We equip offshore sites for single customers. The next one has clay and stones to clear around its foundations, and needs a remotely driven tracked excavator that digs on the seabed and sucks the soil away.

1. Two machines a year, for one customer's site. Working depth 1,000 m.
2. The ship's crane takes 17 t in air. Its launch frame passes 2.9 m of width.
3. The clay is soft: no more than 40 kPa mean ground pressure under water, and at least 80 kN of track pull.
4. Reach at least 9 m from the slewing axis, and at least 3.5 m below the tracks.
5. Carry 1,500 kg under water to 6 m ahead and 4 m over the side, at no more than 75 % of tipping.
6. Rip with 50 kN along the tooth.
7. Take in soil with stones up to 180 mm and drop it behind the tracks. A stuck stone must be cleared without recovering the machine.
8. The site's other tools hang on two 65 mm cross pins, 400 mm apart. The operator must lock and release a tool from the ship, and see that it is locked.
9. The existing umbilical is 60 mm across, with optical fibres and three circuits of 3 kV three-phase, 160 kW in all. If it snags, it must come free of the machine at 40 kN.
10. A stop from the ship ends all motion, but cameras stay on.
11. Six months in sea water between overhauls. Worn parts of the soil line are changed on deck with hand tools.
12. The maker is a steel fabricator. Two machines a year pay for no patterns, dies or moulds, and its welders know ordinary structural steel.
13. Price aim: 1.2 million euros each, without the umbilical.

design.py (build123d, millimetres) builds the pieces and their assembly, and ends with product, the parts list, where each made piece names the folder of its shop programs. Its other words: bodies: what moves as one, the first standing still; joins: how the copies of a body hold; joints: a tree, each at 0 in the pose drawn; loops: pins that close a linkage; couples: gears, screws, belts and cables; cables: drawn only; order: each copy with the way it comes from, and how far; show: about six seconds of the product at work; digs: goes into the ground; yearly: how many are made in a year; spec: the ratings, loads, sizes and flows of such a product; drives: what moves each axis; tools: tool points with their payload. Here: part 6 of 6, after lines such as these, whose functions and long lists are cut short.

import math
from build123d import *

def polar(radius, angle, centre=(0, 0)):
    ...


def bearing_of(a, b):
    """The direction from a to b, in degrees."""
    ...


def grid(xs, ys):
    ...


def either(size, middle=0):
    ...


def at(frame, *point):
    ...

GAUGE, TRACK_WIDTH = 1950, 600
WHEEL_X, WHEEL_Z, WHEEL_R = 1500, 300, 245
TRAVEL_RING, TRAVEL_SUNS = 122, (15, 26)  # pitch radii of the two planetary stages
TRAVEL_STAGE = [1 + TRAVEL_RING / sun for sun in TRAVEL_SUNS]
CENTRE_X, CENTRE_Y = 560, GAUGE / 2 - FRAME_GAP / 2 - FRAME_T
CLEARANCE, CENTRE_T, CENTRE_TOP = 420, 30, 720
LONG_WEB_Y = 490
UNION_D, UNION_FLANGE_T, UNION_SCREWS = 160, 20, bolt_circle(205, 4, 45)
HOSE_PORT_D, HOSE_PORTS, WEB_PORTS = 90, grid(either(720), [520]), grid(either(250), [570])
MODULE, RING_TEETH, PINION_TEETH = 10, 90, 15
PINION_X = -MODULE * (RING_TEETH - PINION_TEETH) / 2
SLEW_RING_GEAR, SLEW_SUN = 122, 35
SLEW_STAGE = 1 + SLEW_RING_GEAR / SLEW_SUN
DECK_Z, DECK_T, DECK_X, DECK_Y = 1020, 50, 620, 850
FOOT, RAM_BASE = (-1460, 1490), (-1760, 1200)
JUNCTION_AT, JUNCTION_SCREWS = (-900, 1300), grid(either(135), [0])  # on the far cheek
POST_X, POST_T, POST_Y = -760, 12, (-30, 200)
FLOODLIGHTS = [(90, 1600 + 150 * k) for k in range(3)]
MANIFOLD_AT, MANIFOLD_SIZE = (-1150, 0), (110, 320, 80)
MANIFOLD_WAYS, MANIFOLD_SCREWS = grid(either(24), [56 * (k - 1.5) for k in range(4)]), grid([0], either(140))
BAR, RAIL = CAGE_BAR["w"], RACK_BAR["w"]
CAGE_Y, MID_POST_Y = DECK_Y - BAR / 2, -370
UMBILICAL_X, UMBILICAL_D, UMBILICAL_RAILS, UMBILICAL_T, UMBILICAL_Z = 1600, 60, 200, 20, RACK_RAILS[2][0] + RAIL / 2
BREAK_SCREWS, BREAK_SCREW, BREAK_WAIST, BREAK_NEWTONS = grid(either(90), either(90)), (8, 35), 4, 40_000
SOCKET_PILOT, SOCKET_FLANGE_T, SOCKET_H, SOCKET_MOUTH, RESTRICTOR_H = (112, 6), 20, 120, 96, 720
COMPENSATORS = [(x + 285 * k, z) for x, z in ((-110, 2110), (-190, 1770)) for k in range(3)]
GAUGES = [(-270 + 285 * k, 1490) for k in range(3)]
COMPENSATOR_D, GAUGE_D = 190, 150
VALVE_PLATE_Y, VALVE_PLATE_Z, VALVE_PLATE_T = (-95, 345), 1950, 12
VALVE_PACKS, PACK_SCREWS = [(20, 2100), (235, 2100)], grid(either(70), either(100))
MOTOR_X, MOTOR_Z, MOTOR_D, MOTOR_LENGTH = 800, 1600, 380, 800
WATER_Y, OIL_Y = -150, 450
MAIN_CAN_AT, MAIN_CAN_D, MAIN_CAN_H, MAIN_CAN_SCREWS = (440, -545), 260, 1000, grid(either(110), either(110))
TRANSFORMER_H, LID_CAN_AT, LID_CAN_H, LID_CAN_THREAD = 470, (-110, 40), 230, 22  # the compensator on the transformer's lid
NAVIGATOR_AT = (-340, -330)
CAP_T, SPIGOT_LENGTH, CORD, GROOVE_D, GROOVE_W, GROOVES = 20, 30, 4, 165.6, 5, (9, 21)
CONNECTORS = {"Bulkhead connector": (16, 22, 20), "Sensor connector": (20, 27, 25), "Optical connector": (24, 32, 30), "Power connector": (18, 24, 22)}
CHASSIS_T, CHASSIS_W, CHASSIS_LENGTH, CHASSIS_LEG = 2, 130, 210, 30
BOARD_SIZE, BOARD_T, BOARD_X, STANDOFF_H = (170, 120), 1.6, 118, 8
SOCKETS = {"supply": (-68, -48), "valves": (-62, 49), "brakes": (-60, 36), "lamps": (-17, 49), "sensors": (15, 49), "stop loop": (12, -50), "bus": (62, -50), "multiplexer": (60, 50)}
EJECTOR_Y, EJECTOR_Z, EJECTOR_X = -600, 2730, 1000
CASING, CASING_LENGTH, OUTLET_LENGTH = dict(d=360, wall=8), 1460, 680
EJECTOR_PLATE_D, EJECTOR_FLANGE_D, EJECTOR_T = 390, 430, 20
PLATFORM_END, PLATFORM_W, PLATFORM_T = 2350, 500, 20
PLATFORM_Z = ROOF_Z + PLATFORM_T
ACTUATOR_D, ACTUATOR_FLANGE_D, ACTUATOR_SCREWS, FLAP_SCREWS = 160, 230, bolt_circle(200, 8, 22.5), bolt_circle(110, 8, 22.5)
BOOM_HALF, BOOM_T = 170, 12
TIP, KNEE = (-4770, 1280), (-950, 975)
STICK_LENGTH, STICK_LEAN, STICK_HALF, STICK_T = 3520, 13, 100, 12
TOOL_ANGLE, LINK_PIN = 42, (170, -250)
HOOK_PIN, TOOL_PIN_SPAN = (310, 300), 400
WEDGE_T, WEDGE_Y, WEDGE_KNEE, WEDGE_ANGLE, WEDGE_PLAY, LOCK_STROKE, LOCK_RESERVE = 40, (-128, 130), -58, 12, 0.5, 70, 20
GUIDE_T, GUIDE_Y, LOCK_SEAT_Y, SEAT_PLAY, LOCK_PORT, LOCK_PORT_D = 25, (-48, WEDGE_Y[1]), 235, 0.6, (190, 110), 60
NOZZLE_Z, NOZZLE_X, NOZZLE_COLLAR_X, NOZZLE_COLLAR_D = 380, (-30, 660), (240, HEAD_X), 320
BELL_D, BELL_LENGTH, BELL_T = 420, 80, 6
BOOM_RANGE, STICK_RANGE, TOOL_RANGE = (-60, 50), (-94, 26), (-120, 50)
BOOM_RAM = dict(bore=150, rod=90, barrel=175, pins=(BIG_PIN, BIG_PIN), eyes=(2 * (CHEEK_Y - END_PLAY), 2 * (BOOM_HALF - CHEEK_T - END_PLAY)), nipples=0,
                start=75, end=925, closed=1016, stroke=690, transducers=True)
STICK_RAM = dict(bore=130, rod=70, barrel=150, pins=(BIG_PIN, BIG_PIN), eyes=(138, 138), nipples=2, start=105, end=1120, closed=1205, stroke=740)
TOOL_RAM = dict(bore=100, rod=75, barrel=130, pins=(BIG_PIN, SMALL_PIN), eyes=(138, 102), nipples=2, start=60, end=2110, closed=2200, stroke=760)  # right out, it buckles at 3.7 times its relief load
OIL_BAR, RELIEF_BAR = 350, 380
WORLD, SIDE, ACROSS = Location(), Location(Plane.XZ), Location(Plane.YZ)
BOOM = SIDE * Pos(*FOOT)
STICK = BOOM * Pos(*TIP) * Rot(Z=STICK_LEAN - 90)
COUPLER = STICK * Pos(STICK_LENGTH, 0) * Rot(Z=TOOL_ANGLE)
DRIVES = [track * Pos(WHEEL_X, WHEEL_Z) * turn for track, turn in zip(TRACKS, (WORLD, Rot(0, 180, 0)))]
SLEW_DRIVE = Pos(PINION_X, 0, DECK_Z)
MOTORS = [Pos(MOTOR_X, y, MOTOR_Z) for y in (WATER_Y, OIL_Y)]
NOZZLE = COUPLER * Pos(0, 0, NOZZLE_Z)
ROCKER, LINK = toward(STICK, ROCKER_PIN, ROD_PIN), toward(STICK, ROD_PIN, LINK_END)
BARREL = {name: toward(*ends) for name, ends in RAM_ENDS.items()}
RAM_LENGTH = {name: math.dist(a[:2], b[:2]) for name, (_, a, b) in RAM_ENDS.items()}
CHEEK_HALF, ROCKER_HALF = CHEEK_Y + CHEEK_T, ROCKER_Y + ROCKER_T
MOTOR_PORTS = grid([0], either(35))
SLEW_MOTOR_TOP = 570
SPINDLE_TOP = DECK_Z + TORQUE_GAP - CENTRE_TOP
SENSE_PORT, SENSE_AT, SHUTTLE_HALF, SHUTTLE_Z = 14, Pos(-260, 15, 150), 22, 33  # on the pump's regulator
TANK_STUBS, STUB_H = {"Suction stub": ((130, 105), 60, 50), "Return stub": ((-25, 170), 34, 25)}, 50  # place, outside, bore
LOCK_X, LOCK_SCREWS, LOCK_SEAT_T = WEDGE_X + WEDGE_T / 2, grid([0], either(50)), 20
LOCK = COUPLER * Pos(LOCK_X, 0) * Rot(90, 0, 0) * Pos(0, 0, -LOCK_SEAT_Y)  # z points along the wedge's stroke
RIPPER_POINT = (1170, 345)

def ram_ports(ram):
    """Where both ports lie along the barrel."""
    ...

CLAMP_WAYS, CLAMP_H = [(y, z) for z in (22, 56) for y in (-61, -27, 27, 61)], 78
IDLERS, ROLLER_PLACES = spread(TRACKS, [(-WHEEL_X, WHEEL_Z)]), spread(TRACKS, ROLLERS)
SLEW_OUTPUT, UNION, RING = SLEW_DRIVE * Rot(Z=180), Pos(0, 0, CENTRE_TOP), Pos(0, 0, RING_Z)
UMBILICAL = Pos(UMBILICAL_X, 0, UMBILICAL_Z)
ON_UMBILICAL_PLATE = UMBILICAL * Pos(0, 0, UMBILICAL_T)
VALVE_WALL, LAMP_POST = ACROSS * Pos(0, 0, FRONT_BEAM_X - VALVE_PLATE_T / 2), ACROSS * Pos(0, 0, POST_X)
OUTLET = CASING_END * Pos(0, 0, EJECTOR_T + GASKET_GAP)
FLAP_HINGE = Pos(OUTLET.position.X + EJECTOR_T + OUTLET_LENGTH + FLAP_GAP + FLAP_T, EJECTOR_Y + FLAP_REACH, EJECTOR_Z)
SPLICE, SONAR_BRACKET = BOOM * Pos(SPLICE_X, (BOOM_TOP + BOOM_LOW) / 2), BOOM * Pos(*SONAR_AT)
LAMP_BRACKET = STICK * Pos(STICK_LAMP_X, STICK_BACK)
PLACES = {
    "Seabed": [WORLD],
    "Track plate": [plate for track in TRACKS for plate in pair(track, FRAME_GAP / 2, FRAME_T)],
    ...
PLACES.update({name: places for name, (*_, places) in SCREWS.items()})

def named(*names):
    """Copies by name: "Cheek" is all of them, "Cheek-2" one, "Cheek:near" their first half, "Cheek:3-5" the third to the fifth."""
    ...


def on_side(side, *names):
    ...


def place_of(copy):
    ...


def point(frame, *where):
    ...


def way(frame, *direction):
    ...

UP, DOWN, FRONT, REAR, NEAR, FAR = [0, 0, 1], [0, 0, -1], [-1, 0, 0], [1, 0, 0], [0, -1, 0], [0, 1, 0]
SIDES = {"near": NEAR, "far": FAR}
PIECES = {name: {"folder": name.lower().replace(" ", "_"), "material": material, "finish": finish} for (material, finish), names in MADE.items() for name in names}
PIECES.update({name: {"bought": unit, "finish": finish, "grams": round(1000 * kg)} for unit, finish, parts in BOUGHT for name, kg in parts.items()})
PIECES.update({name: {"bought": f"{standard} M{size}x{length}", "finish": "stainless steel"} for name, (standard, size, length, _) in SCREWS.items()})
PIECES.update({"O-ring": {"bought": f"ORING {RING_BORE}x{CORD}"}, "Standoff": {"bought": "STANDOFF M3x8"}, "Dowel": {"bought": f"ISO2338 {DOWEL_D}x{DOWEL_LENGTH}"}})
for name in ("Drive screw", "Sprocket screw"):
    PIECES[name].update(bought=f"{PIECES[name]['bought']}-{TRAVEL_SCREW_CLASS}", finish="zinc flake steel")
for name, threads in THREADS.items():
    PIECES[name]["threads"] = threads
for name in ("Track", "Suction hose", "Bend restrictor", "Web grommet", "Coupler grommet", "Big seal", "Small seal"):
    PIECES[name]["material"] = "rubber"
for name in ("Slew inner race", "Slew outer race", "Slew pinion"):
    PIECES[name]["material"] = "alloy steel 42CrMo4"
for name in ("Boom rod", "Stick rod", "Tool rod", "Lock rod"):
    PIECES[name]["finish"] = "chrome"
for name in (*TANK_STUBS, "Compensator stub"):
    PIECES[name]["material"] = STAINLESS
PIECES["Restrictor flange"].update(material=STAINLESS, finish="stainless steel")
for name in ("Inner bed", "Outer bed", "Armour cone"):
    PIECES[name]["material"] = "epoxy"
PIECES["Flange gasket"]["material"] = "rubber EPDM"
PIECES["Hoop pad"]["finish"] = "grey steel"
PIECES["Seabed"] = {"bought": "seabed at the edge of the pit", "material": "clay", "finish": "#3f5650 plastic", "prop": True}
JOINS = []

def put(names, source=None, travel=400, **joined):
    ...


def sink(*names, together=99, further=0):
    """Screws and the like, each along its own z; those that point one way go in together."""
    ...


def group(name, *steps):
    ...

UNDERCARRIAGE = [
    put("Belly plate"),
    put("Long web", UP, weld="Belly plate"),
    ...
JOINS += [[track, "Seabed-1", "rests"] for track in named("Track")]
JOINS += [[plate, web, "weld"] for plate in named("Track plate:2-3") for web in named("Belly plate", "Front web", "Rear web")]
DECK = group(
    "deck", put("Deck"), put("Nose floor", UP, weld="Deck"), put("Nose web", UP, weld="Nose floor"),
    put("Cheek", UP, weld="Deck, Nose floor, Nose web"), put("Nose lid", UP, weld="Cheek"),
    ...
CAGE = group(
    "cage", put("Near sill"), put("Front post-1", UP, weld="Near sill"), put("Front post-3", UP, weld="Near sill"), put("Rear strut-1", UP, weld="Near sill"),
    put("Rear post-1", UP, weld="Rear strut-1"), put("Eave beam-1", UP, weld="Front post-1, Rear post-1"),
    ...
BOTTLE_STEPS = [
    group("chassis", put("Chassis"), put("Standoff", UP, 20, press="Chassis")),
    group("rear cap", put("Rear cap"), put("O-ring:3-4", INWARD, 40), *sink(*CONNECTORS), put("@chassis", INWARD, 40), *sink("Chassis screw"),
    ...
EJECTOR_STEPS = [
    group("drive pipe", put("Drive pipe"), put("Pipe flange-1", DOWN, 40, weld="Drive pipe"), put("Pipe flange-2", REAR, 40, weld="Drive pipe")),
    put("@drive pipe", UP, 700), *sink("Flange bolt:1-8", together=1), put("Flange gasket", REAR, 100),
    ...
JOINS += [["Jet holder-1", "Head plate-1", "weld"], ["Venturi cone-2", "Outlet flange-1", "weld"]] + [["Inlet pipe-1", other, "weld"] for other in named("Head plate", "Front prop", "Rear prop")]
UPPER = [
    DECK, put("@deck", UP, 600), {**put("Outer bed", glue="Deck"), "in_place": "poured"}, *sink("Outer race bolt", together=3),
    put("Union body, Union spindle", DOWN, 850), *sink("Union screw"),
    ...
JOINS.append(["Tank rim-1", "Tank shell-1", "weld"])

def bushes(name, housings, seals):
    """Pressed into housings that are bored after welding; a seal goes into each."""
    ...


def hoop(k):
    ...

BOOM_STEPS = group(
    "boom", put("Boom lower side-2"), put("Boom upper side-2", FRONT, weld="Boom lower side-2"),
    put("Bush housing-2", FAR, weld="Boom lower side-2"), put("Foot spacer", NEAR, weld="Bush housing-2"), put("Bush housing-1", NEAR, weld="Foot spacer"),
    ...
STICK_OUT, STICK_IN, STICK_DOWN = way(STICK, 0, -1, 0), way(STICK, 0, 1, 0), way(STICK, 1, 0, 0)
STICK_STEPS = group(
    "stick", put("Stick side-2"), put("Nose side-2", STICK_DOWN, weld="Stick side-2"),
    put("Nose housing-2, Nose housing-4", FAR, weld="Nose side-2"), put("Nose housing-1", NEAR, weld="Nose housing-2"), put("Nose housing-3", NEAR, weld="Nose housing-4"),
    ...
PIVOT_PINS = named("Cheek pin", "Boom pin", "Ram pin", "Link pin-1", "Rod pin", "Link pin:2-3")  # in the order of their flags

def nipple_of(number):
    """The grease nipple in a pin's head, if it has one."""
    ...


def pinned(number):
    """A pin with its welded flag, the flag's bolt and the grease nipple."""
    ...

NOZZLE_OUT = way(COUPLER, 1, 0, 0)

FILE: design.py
ARM = [
    BOOM_STEPS, put("@boom", UP), *pinned(1),
    put("Boom barrel, Boom rod", FRONT), *pinned(2), *pinned(3),
    STICK_STEPS, put("@stick", FRONT), *pinned(4),
    put("Stick barrel, Stick rod", UP), *pinned(5), *pinned(6),
    put("Tool barrel, Tool rod", STICK_OUT), *pinned(7), *hoop(2),
    group("link", put("Link bar-2"), put("Link web, Link spacer", NEAR, weld="Link bar-2"), put("Link bar-1", NEAR, weld="Link web, Link spacer"),
          *bushes("Small bush:1-2", "Link bar", "Small seal:5-6"), *bushes("Small bush:3-4", "Link bar", "Small seal:7-8")),
    put("@link", way(LINK, 1, 0, 0), 200), put("Rocker-1", NEAR), put("Rocker-2", FAR), *pinned(8), *pinned(9),
    put("Pin cap", FAR, 50), *sink("Pin end bolt"), *sink("Flag bolt:13-13"),
    group("coupler", put("Coupler plate-2"), put("Lock seat, Wedge guide, Wedge rail-2", NEAR, weld="Coupler plate-2"), put("Coupler plate-1", NEAR, weld="Lock seat, Wedge guide"),
          put("Wedge rail-1", way(COUPLER, -1, 0, 0), weld="Coupler plate-1"), put("Coupler grommet", FAR, 50, press="Coupler plate-2"),
          put("Wedge", way(LOCK, 0, 0, 1), 300), put("Lock barrel, Lock rod", way(COUPLER, -1, 0, 0)), *sink("Lock screw"), *sink("Grease nipple:9-10")),
    put("@coupler", NOZZLE_OUT), *pinned(10), *pinned(11), *sink("Pin plug"),
    group("tool", put("Tool head"), put("Tool ear", way(COUPLER, -1, 0, 0), weld="Tool head"), put("Tool pin", NEAR, weld="Tool ear"),
          put("Nozzle collar-1", NEAR, weld="Tool ear-1"), put("Nozzle collar-2", NEAR, weld="Tool head"),
          put("Collar tie", NEAR, weld="Nozzle collar, Tool ear-1"), put("Nozzle pipe", NOZZLE_OUT, 800, weld="Nozzle collar, Collar tie"),
          put("Hose bead:3-4", way(COUPLER, -1, 0, 0), weld="Nozzle pipe"), put("Mouth ring-2", NOZZLE_OUT, weld="Nozzle pipe"), put("Mouth ring-1", NOZZLE_OUT, weld="Nozzle pipe"),
          put("Bell mouth", NOZZLE_OUT, weld="Nozzle pipe"), put("Ripper shank", way(COUPLER, 0, 1, 0), weld="Nozzle pipe, Nozzle collar"), put("Ripper tooth", way(COUPLER, 0, 1, 0), weld="Ripper shank")),
    {**put("@tool", way(COUPLER, 0, 1, 0), 150), "turn": {"at": point(COUPLER, *HOOK_PIN), "axis": NEAR, "angle": 20}},
    group("lock pin", put("Lock pin"), put("Small flag-5", FAR, 40, weld="Lock pin")), put("@lock pin", FAR, 450), *sink("Flag bolt:12-12"),
    put("Sensor body, Sensor arm", FAR, 30), *sink("Peg screw"), put("Sensor guard", FAR, 100), *sink("Guard screw"),
    {**put("Suction hose"), "in_place": "threaded"},  # through both hoops, and over the beads of both pipes
    *[put(shell, way(place_of(shell), 0, 0, 1), 250, clamp=f"Suction hose, {pipe}") for pipe, shells in (("Inlet pipe", "1-2"), ("Nozzle pipe", "3-4")) for shell in named(f"Hose clamp:{shells}")],
    *sink("Shell screw"),
]

BODIES = {"undercarriage": ["Belly plate-1"]}
JOINTS, COUPLES = [], []


def hinge(name, on, copies, frame, axis=NEAR, **more):
    """A body of that name, and the joint on which it turns."""
    BODIES[name] = copies
    JOINTS.append({"name": name, "type": "hinge", "on": on, "moves": name, "at": point(frame), "axis": axis, **more})


def follow(name, drive, between, **how):
    COUPLES.append({"follows": name, "drive": drive, "between": between, **how})


def copies_in(steps):
    """Every copy that these steps put."""
    return [copy for step in steps for copy in (copies_in(step["steps"]) if "steps" in step else step["put"]) if copy[0] != "@"]


def planets(copies, on, axis, drive, driver, ratio):
    """The three planets of a stage, each on its pin; gives the joint of the first."""
    for copy in copies:
        hinge(copy.lower(), on, [copy], place_of(copy), axis)
        follow(copy.lower(), drive, [copy, driver], ratio=ratio, unit=True)
    return copies[0].lower()


for side, drive, idler in zip(SIDES, DRIVES, IDLERS):
    sprocket, belt, hub = (on_side(side, name)[0] for name in ("Sprocket", "Track", "Travel hub"))
    fast, slow = on_side(side, "Fast travel planet"), on_side(side, "Slow travel planet")
    fast_turns, slow_turns = (2 * TRAVEL_RING / (TRAVEL_RING - sun) for sun in TRAVEL_SUNS)
    fast_turns *= TRAVEL_STAGE[1]
    hinge(f"{side} track", "undercarriage", on_side(side, "Travel hub", "Travel cover", "Sprocket", "Sprocket screw"), drive)
    hinge(f"{side} carrier", "undercarriage", on_side(side, "Travel carrier"), drive)
    hinge(f"{side} motor", "undercarriage", on_side(side, "Travel rotor"), drive)
    hinge(f"{side} idler", "undercarriage", on_side(side, "Idler wheel"), idler)
    planet = planets(slow, "undercarriage", NEAR, f"{side} track", hub, slow_turns)
    follow(f"{side} carrier", planet, [*on_side(side, "Travel carrier"), slow[0]], ratio=(1 - TRAVEL_STAGE[1]) / slow_turns, unit=True)
    planet = planets(fast, f"{side} carrier", NEAR, f"{side} track", hub, fast_turns)
    follow(f"{side} motor", planet, [*on_side(side, "Travel rotor"), fast[0]], ratio=(1 - math.prod(TRAVEL_STAGE)) / fast_turns, unit=True)
    follow(f"{side} idler", f"{side} track", [*on_side(side, "Idler wheel"), sprocket], belt=belt)
    for k, shell in enumerate(on_side(side, "Roller shell"), 1):
        hinge(f"{side} roller {k}", "undercarriage", [shell], place_of(shell))
        follow(f"{side} roller {k}", f"{side} track", [shell, sprocket], belt=belt)

SLEW_TURNING = {"slew pinion": named("Slew pinion"), "slew carrier": named("Slew carrier"), "slew motor": named("Slew rotor")}
ROTORS = {"water pump": named("Water motor rotor", "Impeller"), "oil pump": named("Motor rotor", "Oil pump rotor")}
FLUSH = named("Flap shaft", "Flap arm", "Flush flap", "Flap arm screw")
TURNING = sum([*SLEW_TURNING.values(), *ROTORS.values(), FLUSH], named("Slow slew planet", "Fast slew planet"))


def pin_set(*numbers):
    return [copy for k in numbers for copy in (PIVOT_PINS[k - 1], named("Big flag", "Small flag")[k - 1], f"Flag bolt-{k}", *nipple_of(k))]


def sensor_seat(k):
    return [f"{name}-{k}" for name in ("Sensor body", "Sensor guard", "Guard screw")]


hinge("slew", "undercarriage", [copy for copy in copies_in(UPPER) if copy not in TURNING + named("Union body", "Union screw")] + named("Slew outer race", "Suction hose", "Hose clamp:1-2", "Shell screw:1-4")
      + pin_set(1, 2) + sensor_seat(1), RING, UP, range=[-180, 180])  # the ring has no stop: the controller keeps the umbilical from twisting
for name, copies in SLEW_TURNING.items():
    hinge(name, "slew", copies, SLEW_DRIVE, UP)
follow("slew pinion", "slew", ["Slew pinion-1", "Slew inner race-1"], ratio=-RING_TEETH / PINION_TEETH)
for carrier, name, sun in (("slew pinion", "Slow slew planet", "slew carrier"), ("slew carrier", "Fast slew planet", "slew motor")):
    turns = -2 * SLEW_RING_GEAR / (SLEW_RING_GEAR - SLEW_SUN)
    planet = planets(named(name), carrier, UP, carrier, *SLEW_TURNING[carrier], turns)
    follow(sun, planet, [*SLEW_TURNING[sun], f"{name}-1"], ratio=SLEW_STAGE / turns, unit=True)
for (name, copies), motor in zip(ROTORS.items(), MOTORS):
    hinge(name, "slew", copies, motor, REAR)
hinge("flush", "slew", FLUSH, FLAP_HINGE, UP, range=[-180, 0])

hinge("boom", "slew", copies_in([BOOM_STEPS]) + pin_set(3, 4, 5) + sensor_seat(3) + named("Sensor arm-1", "Peg screw-1"), BOOM, FAR, range=list(BOOM_RANGE))
hinge("stick", "boom", copies_in([STICK_STEPS]) + named("Hoop-2", "Hoop pad-2", "Pad screw:5-8") + pin_set(6, 7) + named("Sensor arm:2-3", "Peg screw:2-3"), STICK, range=list(STICK_RANGE))
hinge("tool", "stick", named("Coupler plate", "Wedge guide", "Wedge rail", "Lock seat", "Lock barrel", "Lock screw", "Tool ear", "Tool pin", "Lock pin", "Small flag-5", "Flag bolt-12",
                             "Tool head", "Nozzle pipe", "Nozzle collar", "Collar tie", "Mouth ring", "Bell mouth", "Ripper shank", "Ripper tooth",
                             "Hose bead:3-4", "Hose clamp:3-4", "Shell screw:5-8", "Pin plug", "Coupler grommet", "Grease nipple:9-10") + pin_set(10, 11), COUPLER, range=list(TOOL_RANGE))
hinge("rocker", "stick", named("Rocker", "Pin cap", "Pin end bolt", "Flag bolt-13") + pin_set(8, 9) + sensor_seat(2), ROCKER)
hinge("link", "rocker", named("Link bar", "Link web", "Link spacer", "Small bush", "Small seal:5-8"), LINK)
LOOPS = [{"between": ["link", "tool"], "at": point(COUPLER, *LINK_PIN), "axis": NEAR}]
for name, ram, base, pushed in (("boom", BOOM_RAM, "slew", "boom"), ("stick", STICK_RAM, "boom", "stick"), ("tool", TOOL_RAM, "stick", "rocker")):
    hinge(f"{name} barrel", base, [f"{name.title()} barrel-1"], BARREL[name])
    BODIES[f"{name} rod"] = [f"{name.title()} rod-1"]
    shut = ram["closed"] - RAM_LENGTH[name]
    JOINTS.append({"name": f"{name} rod", "type": "slide", "on": f"{name} barrel", "moves": f"{name} rod", "at": point(BARREL[name]), "axis": way(BARREL[name], 1, 0, 0), "range": [shut, shut + ram["stroke"]]})
    LOOPS.append({"between": [f"{name} rod", pushed], "at": point(BARREL[name], RAM_LENGTH[name], 0), "axis": NEAR})
# The lock's sensor shows "locked" only where the wedge stalls on a seated pin. If it runs on to the last 2 of its reserve it has missed the pin, and the controller then lets the coupler only curl or lower.
BODIES["wedge"] = named("Wedge", "Lock rod")
JOINTS.append({"name": "lock", "type": "slide", "on": "tool", "moves": "wedge", "at": point(LOCK), "axis": way(LOCK, 0, 0, 1), "range": [-LOCK_STROKE, 0]})


def lever(line, pivot):
    """How far a pivot lies from the x axis of a frame."""
    return abs((line.inverse() * pivot).position.Y)


def torques(name, ram, pivot, linkage=1):
    """N m in the pose as drawn: at working pressure, and when the counterbalance valve opens."""
    per_bar = math.pi * ram["bore"]**2 / 40 * lever(BARREL[name], pivot) / 1000 * linkage
    return {"rated": round(per_bar * OIL_BAR, -3), "peak": round(per_bar * RELIEF_BAR, -3)}


# A cylinder's "brake" is its counterbalance or check valve, which holds the load with the spool centred or a hose burst
# The cylinders' torques are those of the pose as drawn; pushing, over the ranges, they run from 133 to 257 kN m at the boom, 85 to 196 at the stick and 28 to 93 at the tool
DRIVE_LIST = [
    {"joint": "near track", "by": ["Travel spindle-1", "Travel hub-1"], "rated": 13000, "peak": 15000, "speed": 60, "brake": True},
    {"joint": "far track", "by": ["Travel spindle-2", "Travel hub-2"], "rated": 13000, "peak": 15000, "speed": 60, "brake": True},
    {"joint": "slew", "by": ["Slew gear case-1", "Slew pinion-1"], "rated": 32000, "peak": 35000, "speed": 15, "brake": True},
    {"joint": "boom", "by": ["Boom barrel-1", "Boom rod-1"], **torques("boom", BOOM_RAM, BOOM), "speed": 8, "brake": True},
    {"joint": "stick", "by": ["Stick barrel-1", "Stick rod-1"], **torques("stick", STICK_RAM, STICK), "speed": 12, "brake": True},
    {"joint": "tool", "by": ["Tool barrel-1", "Tool rod-1"], **torques("tool", TOOL_RAM, ROCKER, lever(LINK, COUPLER) / lever(LINK, ROCKER)), "speed": 20, "brake": True},
    {"joint": "lock", "by": ["Lock barrel-1", "Lock rod-1"], "rated": 25000, "peak": 28000, "speed": 40, "brake": True},  # releasing
    {"joint": "flush", "by": ["Flap actuator-1", "Flap shaft-1"], "rated": 2500, "peak": 2750, "speed": 45, "brake": True},
    {"joint": "water pump", "by": ["Water motor case-1", "Water motor rotor-1"], "rated": 243, "peak": 486, "speed": 17700},
    {"joint": "oil pump", "by": ["Motor case-1", "Motor rotor-1"], "rated": 485, "peak": 970, "speed": 8850},
]


def on(body, frame=WORLD):
    """Gives the stations of a cable on one body: a point and a direction in that frame."""
    return lambda where, direction: [body, point(frame, *where), way(frame, *Vector(direction).normalized())]


def at_copy(body, copy, where, direction):
    return on(body, place_of(copy))(where, direction)


def cable(diameter, *stations):
    CABLES.append({"d": diameter, "finish": "black rubber", "through": list(stations)})


CABLES, SUCTION, COMPENSATION, MAIN, OIL_HOSE, DRAIN, PILOT_LINE, SIGNAL = [], 63, 45, 35, 22, 14, 10, 10
base, deck, boom, stick, tool = on("undercarriage"), on("slew"), on("boom", BOOM), on("stick", STICK), on("tool", COUPLER)


def clamped(number, lane):
    """Through one way of a line clamp."""
    clamp = f"Line clamp-{number}"
    return at_copy("boom" if clamp in BODIES["boom"] else "stick", clamp, (0, *CLAMP_WAYS[lane]), REAR)


def beside(link, where, heading, lane, out):
    """A station of the arm's bundle between its clamps, so far out from the arm's middle."""
    across, height = CLAMP_WAYS[lane]
    return link((*polar(across, heading - 90, where), -out - height), (*polar(1, heading), 0))


def through_pivot(link, where, heading, lane, out):
    """The bundle crosses a joint on edge and on its axis, so that no pose pulls it."""
    across, height = CLAMP_WAYS[lane]
    return link((*polar(CLAMP_H / 2 - height, heading - 90, where), -out - 0.8 * across), (*polar(1, heading), 0))


def off_the_manifold(lane):
    return through_pivot(deck_side, (FOOT[0] + 230, FOOT[1] + 280), 235, lane, 450)


def up_the_boom(lane, clamps):
    return [through_pivot(deck_side, FOOT, 178, lane, 345), clamped(1, lane), beside(boom, (-880, 1230), 135, lane, 200), clamped(8, lane),
            *[clamped(number, lane) for number in range(2, clamps + 1)]]


def down_the_stick(lane, clamps):
    return [*up_the_boom(lane, 4), through_pivot(boom, TIP, 215, lane, 310), *[clamped(number, lane) for number in range(5, clamps + 1)]]


def to_ram(name, ram, block_number, port):
    return on(f"{name} barrel", BARREL[name])((ram_ports(ram)[block_number] + 16 + 28 * port, 0, -ram["barrel"] / 2 - 35), UP)


# Oil goes from the tank through the pump and the pressure filter to both valve packs, and back through the return filter.
deck_side = on("slew", SIDE)
(PACK_1, PACK_Z), (PACK_2, _) = VALVE_PACKS
PACK_X, PACK_LOW, PACK_TOP = VALVE_WALL.position.X + VALVE_PLATE_T + 50, PACK_Z - 140, PACK_Z + 140
STUBS = [at(place, 0, 0, 32) for place in PLACES["Hose adapter"]]
INTAKE, RETURN, BREATHER = (at(PLACES[name][0], 0, 0, STUB_H) for name in (*TANK_STUBS, "Compensator stub"))
cable(SUCTION, deck(INTAKE, UP), deck((370, -210, 2370), (0.8, 0.6, 0.1)), deck((630, 60, 1870), (-0.3, 0.2, -1)), deck((580, OIL_Y - 100, 1640), FAR))
cable(MAIN, deck((470, OIL_Y + 100, 1640), FAR), deck((430, 700, 1530), (-0.3, 0.2, -0.7)), deck((350, 640, 1390), (-0.5, -1.1, -0.6)), deck((400, 315, 1390), NEAR))
cable(MAIN, deck((345, 260, 1390), FRONT), deck((130, 390, 1570), (-0.6, 0.5, 0.8)), deck((10, 500, 1730), (-0.6, 0.3, 0.8)), deck((PACK_X, PACK_2 + 100, 2050), NEAR))
for radius in (128, 165):
    cable(MAIN, *[deck((PACK_X + 20, *polar(radius, angle, (PACK_2 - 85, PACK_TOP))), (0, *polar(1, angle + 90))) for angle in range(0, 181, 45)])
cable(MAIN, deck((PACK_X + 20, PACK_1 - 78, PACK_TOP), UP), deck((-150, 0, 2370), (0.9, 0.8, 0.7)), deck((250, 130, 2130), (0.6, 0.1, -0.5)), deck((610, 180, 1820), (0.7, 0.1, -1)),
      deck((455, 130, 1390), FRONT))
cable(MAIN, deck((345, 130, 1390), FRONT), deck((180, 140, 1510), (-0.3, 0, 0.9)), deck((290, 20, 1840), (0, -0.6, 0.7)), deck((310, -170, 2030), (-0.1, -0.8, 0.8)),
      deck((260, -250, 2160), (-0.6, -0.1, 1)), deck((120, -270, 2230), (-1, -0.2, -0.1)), deck((30, -290, 2180), (-0.8, -0.1, -1)), deck(RETURN, DOWN))
cable(DRAIN, deck((490, OIL_Y - 15, 1750), UP), deck((30, 0, 1920), (-0.2, -0.9, 0.7)), deck((210, -200, 2000), (0.4, -0.5, 0.8)), deck((160, -280, 2140), (-1, -0.5, 0)),
      deck(STUBS[16], DOWN))
# Each pack sends its highest load pressure to the shuttle valve, so any function alone brings the pump up from standby.
shuttle = on("slew", place_of("Shuttle valve-1"))
cable(PILOT_LINE, deck((PACK_X + 20, PACK_1 + 75, PACK_TOP), UP), deck((-60, 150, 2280), (0.7, 0.3, -0.3)), deck((140, 240, 2120), (0.9, 0.4, -0.7)), deck((470, 380, 1840), (0.8, 0.3, -0.7)),
      shuttle((-SHUTTLE_HALF, 0, SHUTTLE_Z), REAR))
cable(PILOT_LINE, deck((PACK_X + 20, PACK_2 + 100, 2140), FAR), deck((-20, 400, 2060), (1, 0.2, -0.6)), deck((480, 545, 1810), (1, 0, -0.4)), shuttle((SHUTTLE_HALF, 0, SHUTTLE_Z), FRONT))

# The main compensator holds the tank 0.5 bar above the sea. Of its 27 L the rods take 10.6, warming from 4 to 55 C 6.6 and the depth 1.2; beyond that the relief valve opens.
# Its hose has a bore of 32: the 56 L/min of all three rods together lose 0.06 bar in it with the oil at 4 C.
CAN_STUB = (*MAIN_CAN_AT, DECK_Z + MAIN_CAN_H + STUB_H)
ARCH_R = (CAN_STUB[0] - BREATHER[0]) / 2
cable(COMPENSATION, *[deck_side((*polar(ARCH_R, angle, (BREATHER[0] + ARCH_R, BREATHER[2])), -BREATHER[1]), (*polar(1, angle - 90), 0)) for angle in range(180, 0, -45)], deck(CAN_STUB, DOWN))

# Each compensator in the side panel keeps one other oil room 0.5 bar above the sea; the gauges read the lower three.
CAN_Y, CAN_R, CAN_BACK = 50 - CAGE_Y + BAR / 2 - 15, COMPENSATOR_D / 2, BAR / 2 - CAGE_Y + 80
JUNCTION_X, JUNCTION_Y, JUNCTION_TOP = JUNCTION_AT[0], CHEEK_HALF + 55, JUNCTION_AT[1] + 90
BOX_Z, gear_case = UMBILICAL.position.Z - 125, on("slew", SLEW_DRIVE)


def can_back(number, across=0):
    x, z = COMPENSATORS[number - 1]
    return deck((x + across, CAN_BACK, z), FAR)


def can_side(number, heading):
    return deck_side((*polar(CAN_R, heading, COMPENSATORS[number - 1]), -CAN_Y), (*polar(1, heading), 0))


def into_motor(y):
    return deck((MOTOR_X + 100, *polar(MOTOR_D / 2, 135, (y, MOTOR_Z))), (0, 1, -1))


cable(PILOT_LINE, can_back(1, -40), deck((-150, -300, 2085), FAR), deck((PACK_X + 70, PACK_1 - 92, 2075), FAR))  # the lids of both valve packs, and the junction box
cable(PILOT_LINE, deck((PACK_X + 120, PACK_1 + 92, 2180), FAR), deck((PACK_X + 120, PACK_2 - 92, 2180), FAR))
cable(PILOT_LINE, deck((PACK_X + 120, PACK_2 + 92, 2190), FAR), deck((-330, 440, 2130), (-1, 0, -0.6)), deck((-600, 340, 1550), (-0.3, -0.2, -1)), deck((JUNCTION_X + 120, JUNCTION_Y + 25, 1280), FRONT))
cable(PILOT_LINE, can_back(2, 50), deck((330, -620, 2130), REAR), deck((800, -540, 2080), (1, 0.3, -0.1)), deck((UMBILICAL_X - 100, -170, BOX_Z + 50), FAR))  # the termination box
cable(PILOT_LINE, can_back(3, 50), deck((660, -400, 2200), FAR), deck((660, 300, 2150), (-0.2, 1, -0.3)), deck((300, 520, 1800), (-1, 0, -0.6)), deck((20, 460, DECK_Z + TRANSFORMER_H), DOWN))  # the transformer
lid_can = on("slew", place_of("Transformer compensator-1"))
cable(PILOT_LINE, lid_can((MAIN_CAN_D / 2, 0, 70), REAR), lid_can((MAIN_CAN_D / 2 + 70, 0, 0), DOWN))  # the largest of these rooms has a second compensator on its lid
cable(PILOT_LINE, can_back(4, -60), deck((-240, -260, 1620), (0, 1, -0.8)), deck((-205, -125, 1400), DOWN), gear_case((*polar(135, -30), 260), (*polar(1, 150), 0)))  # the slew gear, and the travel gears
cable(PILOT_LINE, gear_case((*polar(135, 30), 120), (*polar(1, 30), 0)), deck((-60, 110, 1085), REAR), deck((20, 26, 1090), NEAR))
cable(PILOT_LINE, can_side(5, 45), deck((330, CAN_Y, 1940), REAR), deck((600, CAN_Y + 15, 1940), (1, 0.4, 0)), into_motor(WATER_Y))
cable(PILOT_LINE, can_side(6, 0), deck((680, -640, 1800), (0.8, 1, 0.2)), deck((MOTOR_X + 50, WATER_Y, 1850), FAR), into_motor(OIL_Y))
for number, gauge in enumerate(GAUGES, 4):
    heading = bearing_of(COMPENSATORS[number - 1], gauge)
    cable(PILOT_LINE, can_side(number, heading), deck_side((*polar(-GAUGE_D / 2, heading, gauge), -CAN_Y), (*polar(1, heading), 0)))

# The first pack works the slew motor, the flap, and the travel motors through the rotary union; it releases their brakes.
# The motors' case drains go straight to the tank, past the return filter, so that their shaft seals bear only 0.6 bar.
for _, y in MOTOR_PORTS:
    cable(OIL_HOSE, deck((PACK_X - 30, y, PACK_LOW), DOWN), deck((PINION_X, y, DECK_Z + SLEW_MOTOR_TOP + 80), DOWN))
for y, z in grid(either(14), either(15)):
    cable(OIL_HOSE, deck((PACK_X + 20 + z, y, PACK_LOW), DOWN), deck((-180 + z, y, 1270), DOWN), deck((-45, y, 1120 + z), REAR))
cable(PILOT_LINE, deck((PACK_X - 30, 10, PACK_LOW), DOWN), deck((PINION_X + 52, 14, DECK_Z + SLEW_MOTOR_TOP + 60), DOWN))
cable(PILOT_LINE, deck((PACK_X + 20, 42, PACK_LOW), DOWN), deck((-130, 100, 1260), (0.3, 0, -1)), deck((-25, 26, 1120), NEAR))
cable(OIL_HOSE, deck((-25, -26, 1120), NEAR), deck((-100, -150, 1370), (-0.3, 0, 1)), deck((-250, -220, 1900), (-0.2, -0.1, 0.8)), deck((-300, -250, 2080), (0.2, -0.1, 0.9)),
      deck((-190, -280, 2180), (1, -0.3, 0)), deck(STUBS[17], DOWN))
cable(DRAIN, deck((PINION_X + 52, -14, DECK_Z + SLEW_MOTOR_TOP + 60), UP), deck((-300, -80, 1750), (0.2, -0.4, 0.8)), deck((-240, -210, 1950), (0.3, -0.5, 0.8)),
      deck((-160, -310, 2140), (0.5, -0.9, -0.1)), deck(STUBS[18], DOWN))
for port in (0, 1):
    low, (flap_x, flap_y, flap_z) = 14 * port, FLAP_HINGE.position
    cable(PILOT_LINE, deck((PACK_X - 10, PACK_1 - 100, 2200 - 2 * low), NEAR), deck((-222, -230, 2215 - 2 * low), (0.2, -1, 0.2)), deck((-90 + low, -325, 2340 - low), (1, -0.3, 0.9)),
          *[deck((x, EJECTOR_Y + PLATFORM_W / 2 + 8, PLATFORM_Z - low), REAR) for x in (150, PLATFORM_END)], deck((flap_x - ACTUATOR_D / 2, flap_y, flap_z - 90 - 2 * low), REAR))
# Inside the centre frame and the ducts: two mains, the speed pickup's cable, the drain, the brake release and the gear oil
for side in (-1, 1):
    (port_y, port_z), (web_x, web_z) = HOSE_PORTS[1], WEB_PORTS[1]
    for diameter, across, up in ((OIL_HOSE, 0, -25), (OIL_HOSE, 0, 25), (SIGNAL, 0, 0), (DRAIN, 26, 0), (PILOT_LINE, -26, 10), (PILOT_LINE, -26, -10)):
        main = diameter == OIL_HOSE
        union_y = 25 + across * 0.8
        cable(diameter, base((62 if main else math.sqrt((UNION_D / 2)**2 - union_y**2), side * union_y, CENTRE_TOP - 145 + up), REAR),
              base((web_x - across, side * (LONG_WEB_Y + CENTRE_T / 2), web_z + up), (0, side, 0)),
              base((CENTRE_X - CENTRE_T / 2, side * (port_y + across), port_z + up), REAR),
              base((WHEEL_X - (100 if main else 80), side * (GAUGE / 2 - 290 + across / 2), WHEEL_Z + 1.4 * up), REAR))

# The second works the arm, through the manifold; its section for the lock has a reducing valve of 80 bar in the locking port, and releases at full pressure.
for k, (x, y) in enumerate(MANIFOLD_WAYS):
    across, row = y / 2, x * 0.6
    cable(OIL_HOSE, deck((PACK_X - row, PACK_2 + across, PACK_LOW), DOWN), deck((-420, 170 + across, 1760 + row), FRONT), deck((-590 - row, 100 + across, 1540), DOWN),
          deck((-820, 50 + across, 1300 + row), FRONT), deck((MANIFOLD_AT[0] + x, y, STUBS[8][2]), UP))
for port in (0, 1):
    stubs, lane = [deck(stub, UP) for stub in STUBS[4 * port:4 * port + 4]], 1 + 4 * port
    cable(OIL_HOSE, stubs[3], deck((-1230, 190 + 30 * port, 1730 + 10 * port), (-1, 2, 0)), deck((-1360, 250 + 25 * port, 1400), (-0.3, 0, -1)), deck((RAM_BASE[0], 240 + 25 * port, RAM_BASE[1]), (-1, 0, 0.6)),
          on("boom barrel", BARREL["boom"])((480, 20 * port, -210 - 15 * port), (1, 0, -0.1)), to_ram("boom", BOOM_RAM, 1, port))
    cable(OIL_HOSE, stubs[0], off_the_manifold(lane + 2), *up_the_boom(lane + 2, 3), beside(boom, (-3350, 1560), 165, lane + 2, 250), to_ram("stick", STICK_RAM, 0, port))
    cable(OIL_HOSE, stubs[1], off_the_manifold(lane + 1), *down_the_stick(lane + 1, 5), beside(stick, (1720, -250), -15, lane + 1, 200), to_ram("tool", TOOL_RAM, 0, port))
    cable(14, stubs[2], off_the_manifold(lane), *down_the_stick(lane, 7), stick((3000, -10, -225 - 18 * port), REAR), stick((STICK_LENGTH, 0, -250 - 18 * port), (1, 1, 0)),
          tool((LOCK_PORT[0], LOCK_PORT[1] + 9 - 18 * port, -ROCKER_HALF + 15), UP), tool((LOCK_X - 28, 205 - 80 * port, 0), REAR))

# Supply rails
#   Three circuits of 3 kV three-phase come down the umbilical to the termination box, each from its own breaker, insulation monitor and contactor on the ship, and go on in 25 mm cables:
#   the oil pump's motor and the water pump's motor, 19 A each, behind soft starters and overload relays that also read their winding sensors; and the transformer, 2 A, behind 4 A fuses.
#   So suction stops by itself, and the hydraulics run on deck with the water pump still. Each cable has an earth core, and a strap ties the umbilical's earth to the frame.
#   If the weak link parts, the umbilical's pilot core, which is laid shortest in the box, breaks first and trips all three breakers.
#   24 V, 40 A: from the transformer's fused rectifier in a 16 mm cable to the bottle's power connector and the controller board, which takes 26 A at most behind its own fuses.
#   5 V, 0.3 A: made on the board, for its processor and both RS-485 drivers.
# What the board feeds
#   Valve packs, 24 V, 8 A, behind a 15 A fuse and the stop relay, and RS-485: eight-way bulkhead connector, 14 mm cable. Their drivers work the valves of both travel motors, the slew motor, the flap and the four cylinders.
#   Brakes: spring-applied; one pilot valve in the first pack releases those of the tracks and another that of the slew, each from its own output of the board, in the same cable.
#   Lamps, 24 V, 11 A, from the lamp output; sensors, cameras and sonar, 24 V, 4.6 A, with RS-485 and video: sensor connector, 16 mm cable to the junction box, 10 and 12 mm cables beyond.
#   Slew encoder, three angle encoders, the navigator, the boom's pressure transducers, the lock's sensor and the main compensator's level: RS-485, all on the sensor rail at the junction box, ahead of the stop relay.
#   The speed pickups of the tracks pass the slip rings of the rotary union.
#   Fibres and the stop loop: from the termination box in a 12 mm cable to the optical connector and the multiplexer. The stop button on the ship opens the loop and both motors' contactors:
#   the relay drops, the spools centre and the brakes close, while lamps, cameras and telemetry stay on. There is no fan; the sea cools.
PLUGS = [at(PLACES[name][0], 0, 0, 45) for name in CONNECTORS]
cable(UMBILICAL_D, deck(at(UMBILICAL, 0, 0, -60), UP), deck(at(ON_UMBILICAL_PLATE, 0, 0, RESTRICTOR_H), UP), deck((UMBILICAL_X, 0, 5200), UP))
cable(SIGNAL, at_copy("slew", "Earth lug-1", (36, 0, 5), REAR), deck((1810, 185, 2140), REAR), deck((1885, 155, 2060), (0, -0.3, -1)), deck((UMBILICAL_X + 160, 125, BOX_Z), FRONT))
for y, motor_y in ((-110, WATER_Y), (110, OIL_Y)):
    cable(25, deck((UMBILICAL_X - 160, y, BOX_Z), FRONT), deck((MOTOR_X + 410, motor_y, MOTOR_Z + 220), DOWN))
cable(25, deck((1540, 170, BOX_Z), FAR), deck((1200, 600, BOX_Z), FRONT), deck((400, 600, 1900), FRONT), deck((0, 540, DECK_Z + TRANSFORMER_H), DOWN))
cable(16, deck((-60, 380, DECK_Z + TRANSFORMER_H), UP), deck((-70, 100, 1870), NEAR), deck((-230, -150, 1900), FRONT), deck(PLUGS[3], FRONT))
cable(12, deck((1540, -170, BOX_Z), NEAR), deck((1380, -300, BOX_Z), FRONT), deck((620, -260, BOX_Z), FRONT), deck((300, -175, PLUGS[2][2]), FRONT), deck(PLUGS[2], FRONT))
cable(14, deck(PLUGS[0], REAR), deck((-250, -215, 2030), REAR), deck((PACK_X + 120, PACK_1 - 92, 2045), FAR))
cable(14, deck((PACK_X + 210, PACK_1, 2050), REAR), deck((PACK_X + 290, 128, 2050), FAR), deck((PACK_X + 210, PACK_2, 2050), FRONT))
cable(SIGNAL, deck((JUNCTION_X + 120, JUNCTION_Y - 25, 1335), REAR), deck((-600, 235, 1350), REAR), deck((-510, 120, 1400), NEAR), deck((-510, -130, 1400), NEAR), deck((-400, -280, 1380), (0.7, -0.6, -0.4)),
      deck((*NAVIGATOR_AT, DECK_Z + 250), DOWN))
cable(SIGNAL, deck((JUNCTION_X + 120, JUNCTION_Y + 25, 1335), REAR), deck((-600, 270, 1340), REAR), deck((-495, 120, 1365), NEAR), deck((-495, -100, 1365), NEAR), deck((-330, -200, 1400), REAR),
      deck((80, -200, 1500), (1, 0, 0.5)), deck((260, -350, 1800), (0.6, -0.8, 0.5)), deck((*polar(MAIN_CAN_D / 2, 135, MAIN_CAN_AT), 1830), (1, -1, 0)))
cable(16, deck(PLUGS[1], REAR), deck((-355, -218, 1810), DOWN), deck((-520, -140, 1720), (-1, 1, 0)), deck((-690, 120, 1700), FAR), deck((JUNCTION_X + 80, JUNCTION_Y, JUNCTION_TOP), DOWN))
cable(SIGNAL, deck((JUNCTION_X + 120, JUNCTION_Y, 1360), REAR), deck((-450, 205, 1400), REAR), deck((-80, 110, 1360), (1, -0.8, 0)), deck((0, 0, CENTRE_TOP + SPINDLE_TOP + 210), DOWN))
cable(SIGNAL, deck((JUNCTION_X - 120, JUNCTION_Y - 25, 1330), FRONT), deck((-1280, 222, 1540), (-1, 0, 0.4)), deck_side((*polar(30, 45, FOOT), -CHEEK_HALF - 22), (-1, -1, 0)))
boom_ram = on("boom barrel", BARREL["boom"])
cable(SIGNAL, deck((JUNCTION_X - 120, JUNCTION_Y + 25, 1290), FRONT), deck((-1400, 310, 1250), FRONT), deck((RAM_BASE[0], 295, RAM_BASE[1]), (-1, 0, 0.6)), boom_ram((480, 60, -200), (1, 0.2, 0.2)),
      boom_ram((ram_ports(BOOM_RAM)[1] + 5, 65, -BOOM_RAM["barrel"] / 2 - 20), REAR))
LIGHT_X, LIGHT_Y = POST_X - 35, FLOODLIGHTS[0][0] + 100
cable(SIGNAL, deck((JUNCTION_X + 10, JUNCTION_Y, JUNCTION_TOP), UP), deck((LIGHT_X, LIGHT_Y, FLOODLIGHTS[0][1] - 15), NEAR))
for (_, low), (_, high) in zip(FLOODLIGHTS, FLOODLIGHTS[1:]):
    cable(SIGNAL, deck((LIGHT_X, LIGHT_Y, low + 15), FAR), deck((LIGHT_X, LIGHT_Y + 60, (low + high) / 2), UP), deck((LIGHT_X, LIGHT_Y, high - 15), NEAR))
under_boom, in_hood = on("boom", SONAR_BRACKET), on("stick", LAMP_BRACKET)
cable(12, deck((JUNCTION_X - 80, JUNCTION_Y + 30, JUNCTION_TOP), UP), deck((-1200, 310, 1500), FRONT), *up_the_boom(0, 3), boom((-3080, 1130, -200), (-1, -0.6, 0.3)), at_copy("boom", "Sonar-1", (-70, 0, 95), REAR))
cable(SIGNAL, at_copy("boom", "Sonar-1", (-70, 0, 45), FRONT), under_boom((195, -115, 0), UP), at_copy("boom", "Camera-1", (-75, 15, 48), REAR))
cable(SIGNAL, at_copy("boom", "Camera-1", (-75, -15, 40), FRONT), under_boom((185, -80, 70), FAR), under_boom((90, -25, 65), FRONT), at_copy("boom", "Lamp-1", (-60, 0, 46), REAR))
cable(SIGNAL, at_copy("boom", "Sonar-1", (-20, 0, 120), UP), boom((-3800, 1130, -200), FRONT), boom((-4650, 1150, -195), FRONT), boom((TIP[0], TIP[1] - 30, -BOOM_HALF - 22), FAR))
cable(12, deck((JUNCTION_X - 100, JUNCTION_Y + 40, JUNCTION_TOP), UP), deck((-1200, 310, 1470), FRONT), *down_the_stick(4, 6), in_hood((-110, 70, -160), (1, 0.3, 0.3)), at_copy("stick", "Camera-2", (-75, 0, 50), REAR))
cable(SIGNAL, at_copy("stick", "Camera-2", (-40, -36, 40), NEAR), in_hood((70, 230, 0), UP), at_copy("stick", "Lamp-2", (-40, 42, 46), NEAR))
cable(SIGNAL, at_copy("stick", "Camera-2", (40, 0, 76), UP), stick((2500, 130, -190), REAR), stick((2950, 80, -160), (0, 1, 0)), at_copy("rocker", "Sensor body-2", (-30, 0, 22), REAR))
cable(SIGNAL, at_copy("stick", "Camera-2", (20, 0, 76), UP), stick((2500, 100, -230), REAR), stick((3000, 15, -262), REAR), stick((STICK_LENGTH, 0, -286), (1, 1, 0)),
      tool((LOCK_PORT[0] + 16, LOCK_PORT[1], -ROCKER_HALF + 15), UP), tool((LOCK_X - 28, 165, 0), REAR))

# Inside the bottle, from its four connectors to the board's sockets and the multiplexer
board, ROUND_CHASSIS = on("slew", place_of("Controller board-1")), CHASSIS_W / 2 + 7


def from_plug(number, across=0):
    return [at_copy("slew", named(*CONNECTORS)[number - 1], (across, 0, z), DOWN) for z in (-CAP_T, -CAP_T - SPIGOT_LENGTH - 2)]


def into(name, pole=0):
    return board((SOCKETS[name][0] + pole, SOCKETS[name][1], BOARD_T), DOWN)


def round_the_edge(name, pole=0):
    """Up beside the chassis, and over into a socket."""
    x, y = SOCKETS[name][0] + pole, SOCKETS[name][1]
    side = math.copysign(1, y)
    return [board((x - 32, side * ROUND_CHASSIS, 3), UP), board((x - 16, (y + side * ROUND_CHASSIS) / 2, 24), (4, -3 * side, 0)), into(name, pole)]


for across, pole in ((-2.5, 0), (2.5, 7.2)):
    cable(4, *from_plug(4, across), board((pole - 96, -5, -54), NEAR), board((pole - 98, -50, -42), (0, -1, 1)), *round_the_edge("supply", pole))
cable(4, *from_plug(2, 2), board((-72, -8, -68), (1, 1, 0)), board((-54, 48, -50), (0.3, 1, 0.8)), *round_the_edge("lamps"))
cable(3, *from_plug(2, -2), board((-45, -15, -66), (1, 1, 0)), board((-22, 48, -50), (0.3, 1, 0.8)), *round_the_edge("sensors"))
cable(4, *from_plug(1, 3), board((-85, 15, 42), (0.5, 1, 0)), board((-66, 46, 32), (0.3, 0.5, -1)), into("valves"))
cable(3, *from_plug(1), board((-75, 5, 34), (0.6, 1, 0)), into("brakes"))
cable(2, *from_plug(1, -3), board((30, -42, 32), REAR), into("bus"))
cable(2, *from_plug(2), board((-20, -25, -68), REAR), board((25, -48, -50), (0.3, -1, 0.8)), *round_the_edge("bus", 7.2))
cable(2, *from_plug(2, -4), board((-70, -32, -52), REAR), board((-45, -25, -CHASSIS_T - STANDOFF_H - 26), UP))  # video and sonar
cable(2, *from_plug(3, 2), board((-30, -20, 45), (1, -0.6, 0)), into("stop loop"))
cable(2, *from_plug(3, -2), board((-98, 55, 15), (0.3, 1, -1)), board((-80, ROUND_CHASSIS, -10), DOWN), board((-55, 40, -24), NEAR))
cable(3, board((28, 40, -26), FAR), *round_the_edge("multiplexer"))

product = {
    "name": "Scanmaskin 1000 seabed excavator",
    "yearly": 2,
    "pieces": PIECES,
    "bodies": BODIES,
    "joins": JOINS,
    "joints": JOINTS,
    "loops": LOOPS,
    "couples": COUPLES,
    "drives": DRIVE_LIST,
    # The controller works out the tipping moment from the arm's encoders and the boom cylinder's pressures, and stops what would raise it past 75 % (ISO 10567).
    # Under water that leaves 1500 kg out to 4 m over the side and 6 m ahead; 1000 kg to 5 m and 8 m; 500 kg to 7 m over the side; 220 and 670 kg at the full 10.5 m
    "tools": [{"on": "Bell mouth-1", "at": point(NOZZLE, NOZZLE_X[1] + BELL_LENGTH, 0), "payload_kg": 1500}],
    "digs": named("Bell mouth", "Ripper tooth", "Ripper shank", "Nozzle pipe", "Nozzle collar"),
    "cables": CABLES,
    "order": [group("machine", *UNDERCARRIAGE, *UPPER, *ARM), put("Seabed"), put("@machine", UP, 2000)],
    "show": [
        {"move": {"boom": 4, "stick": 24, "tool": -25, "water pump": 2880, "oil pump": 1440}, "seconds": 1.5},
        {"move": {"boom": 18, "stick": 12, "tool": -10, "slew": 20}, "seconds": 1.5},
        {"move": {"slew": -25, "near track": 360, "far track": 360, "flush": -180}, "seconds": 1.5},
        {"move": {"boom": 0, "stick": 0, "tool": 0, "slew": 0, "flush": 0, "water pump": 5760, "oil pump": 2880}, "seconds": 1.5},
    ],
    "spec": {
        "grams": 15_000_000,
        "volts": 3000, "watts": 160_000, "ip": 68,
        "loads": [{"on": "Ripper tooth-1", "newtons": 50_000, "way": way(NOZZLE, -1, 0, 0), "at": point(NOZZLE, *RIPPER_POINT)},
                  {"on": "Umbilical plate-1", "newtons": BREAK_NEWTONS, "way": UP, "at": point(ON_UMBILICAL_PLATE)}],
        "flows": [{"of": "sea water", "bar": 0.5, "in": point(NOZZLE, x, 0), "out": point(OUTLET, 0, 0, EJECTOR_T + OUTLET_LENGTH - 10), "bore": bore}
                  for x, bore in ((NOZZLE_X[1] + BELL_LENGTH - 10, 200), (NOZZLE_X[1] - 200, 240))],  # the largest stone that the mouth takes, and the line behind it
    },
}
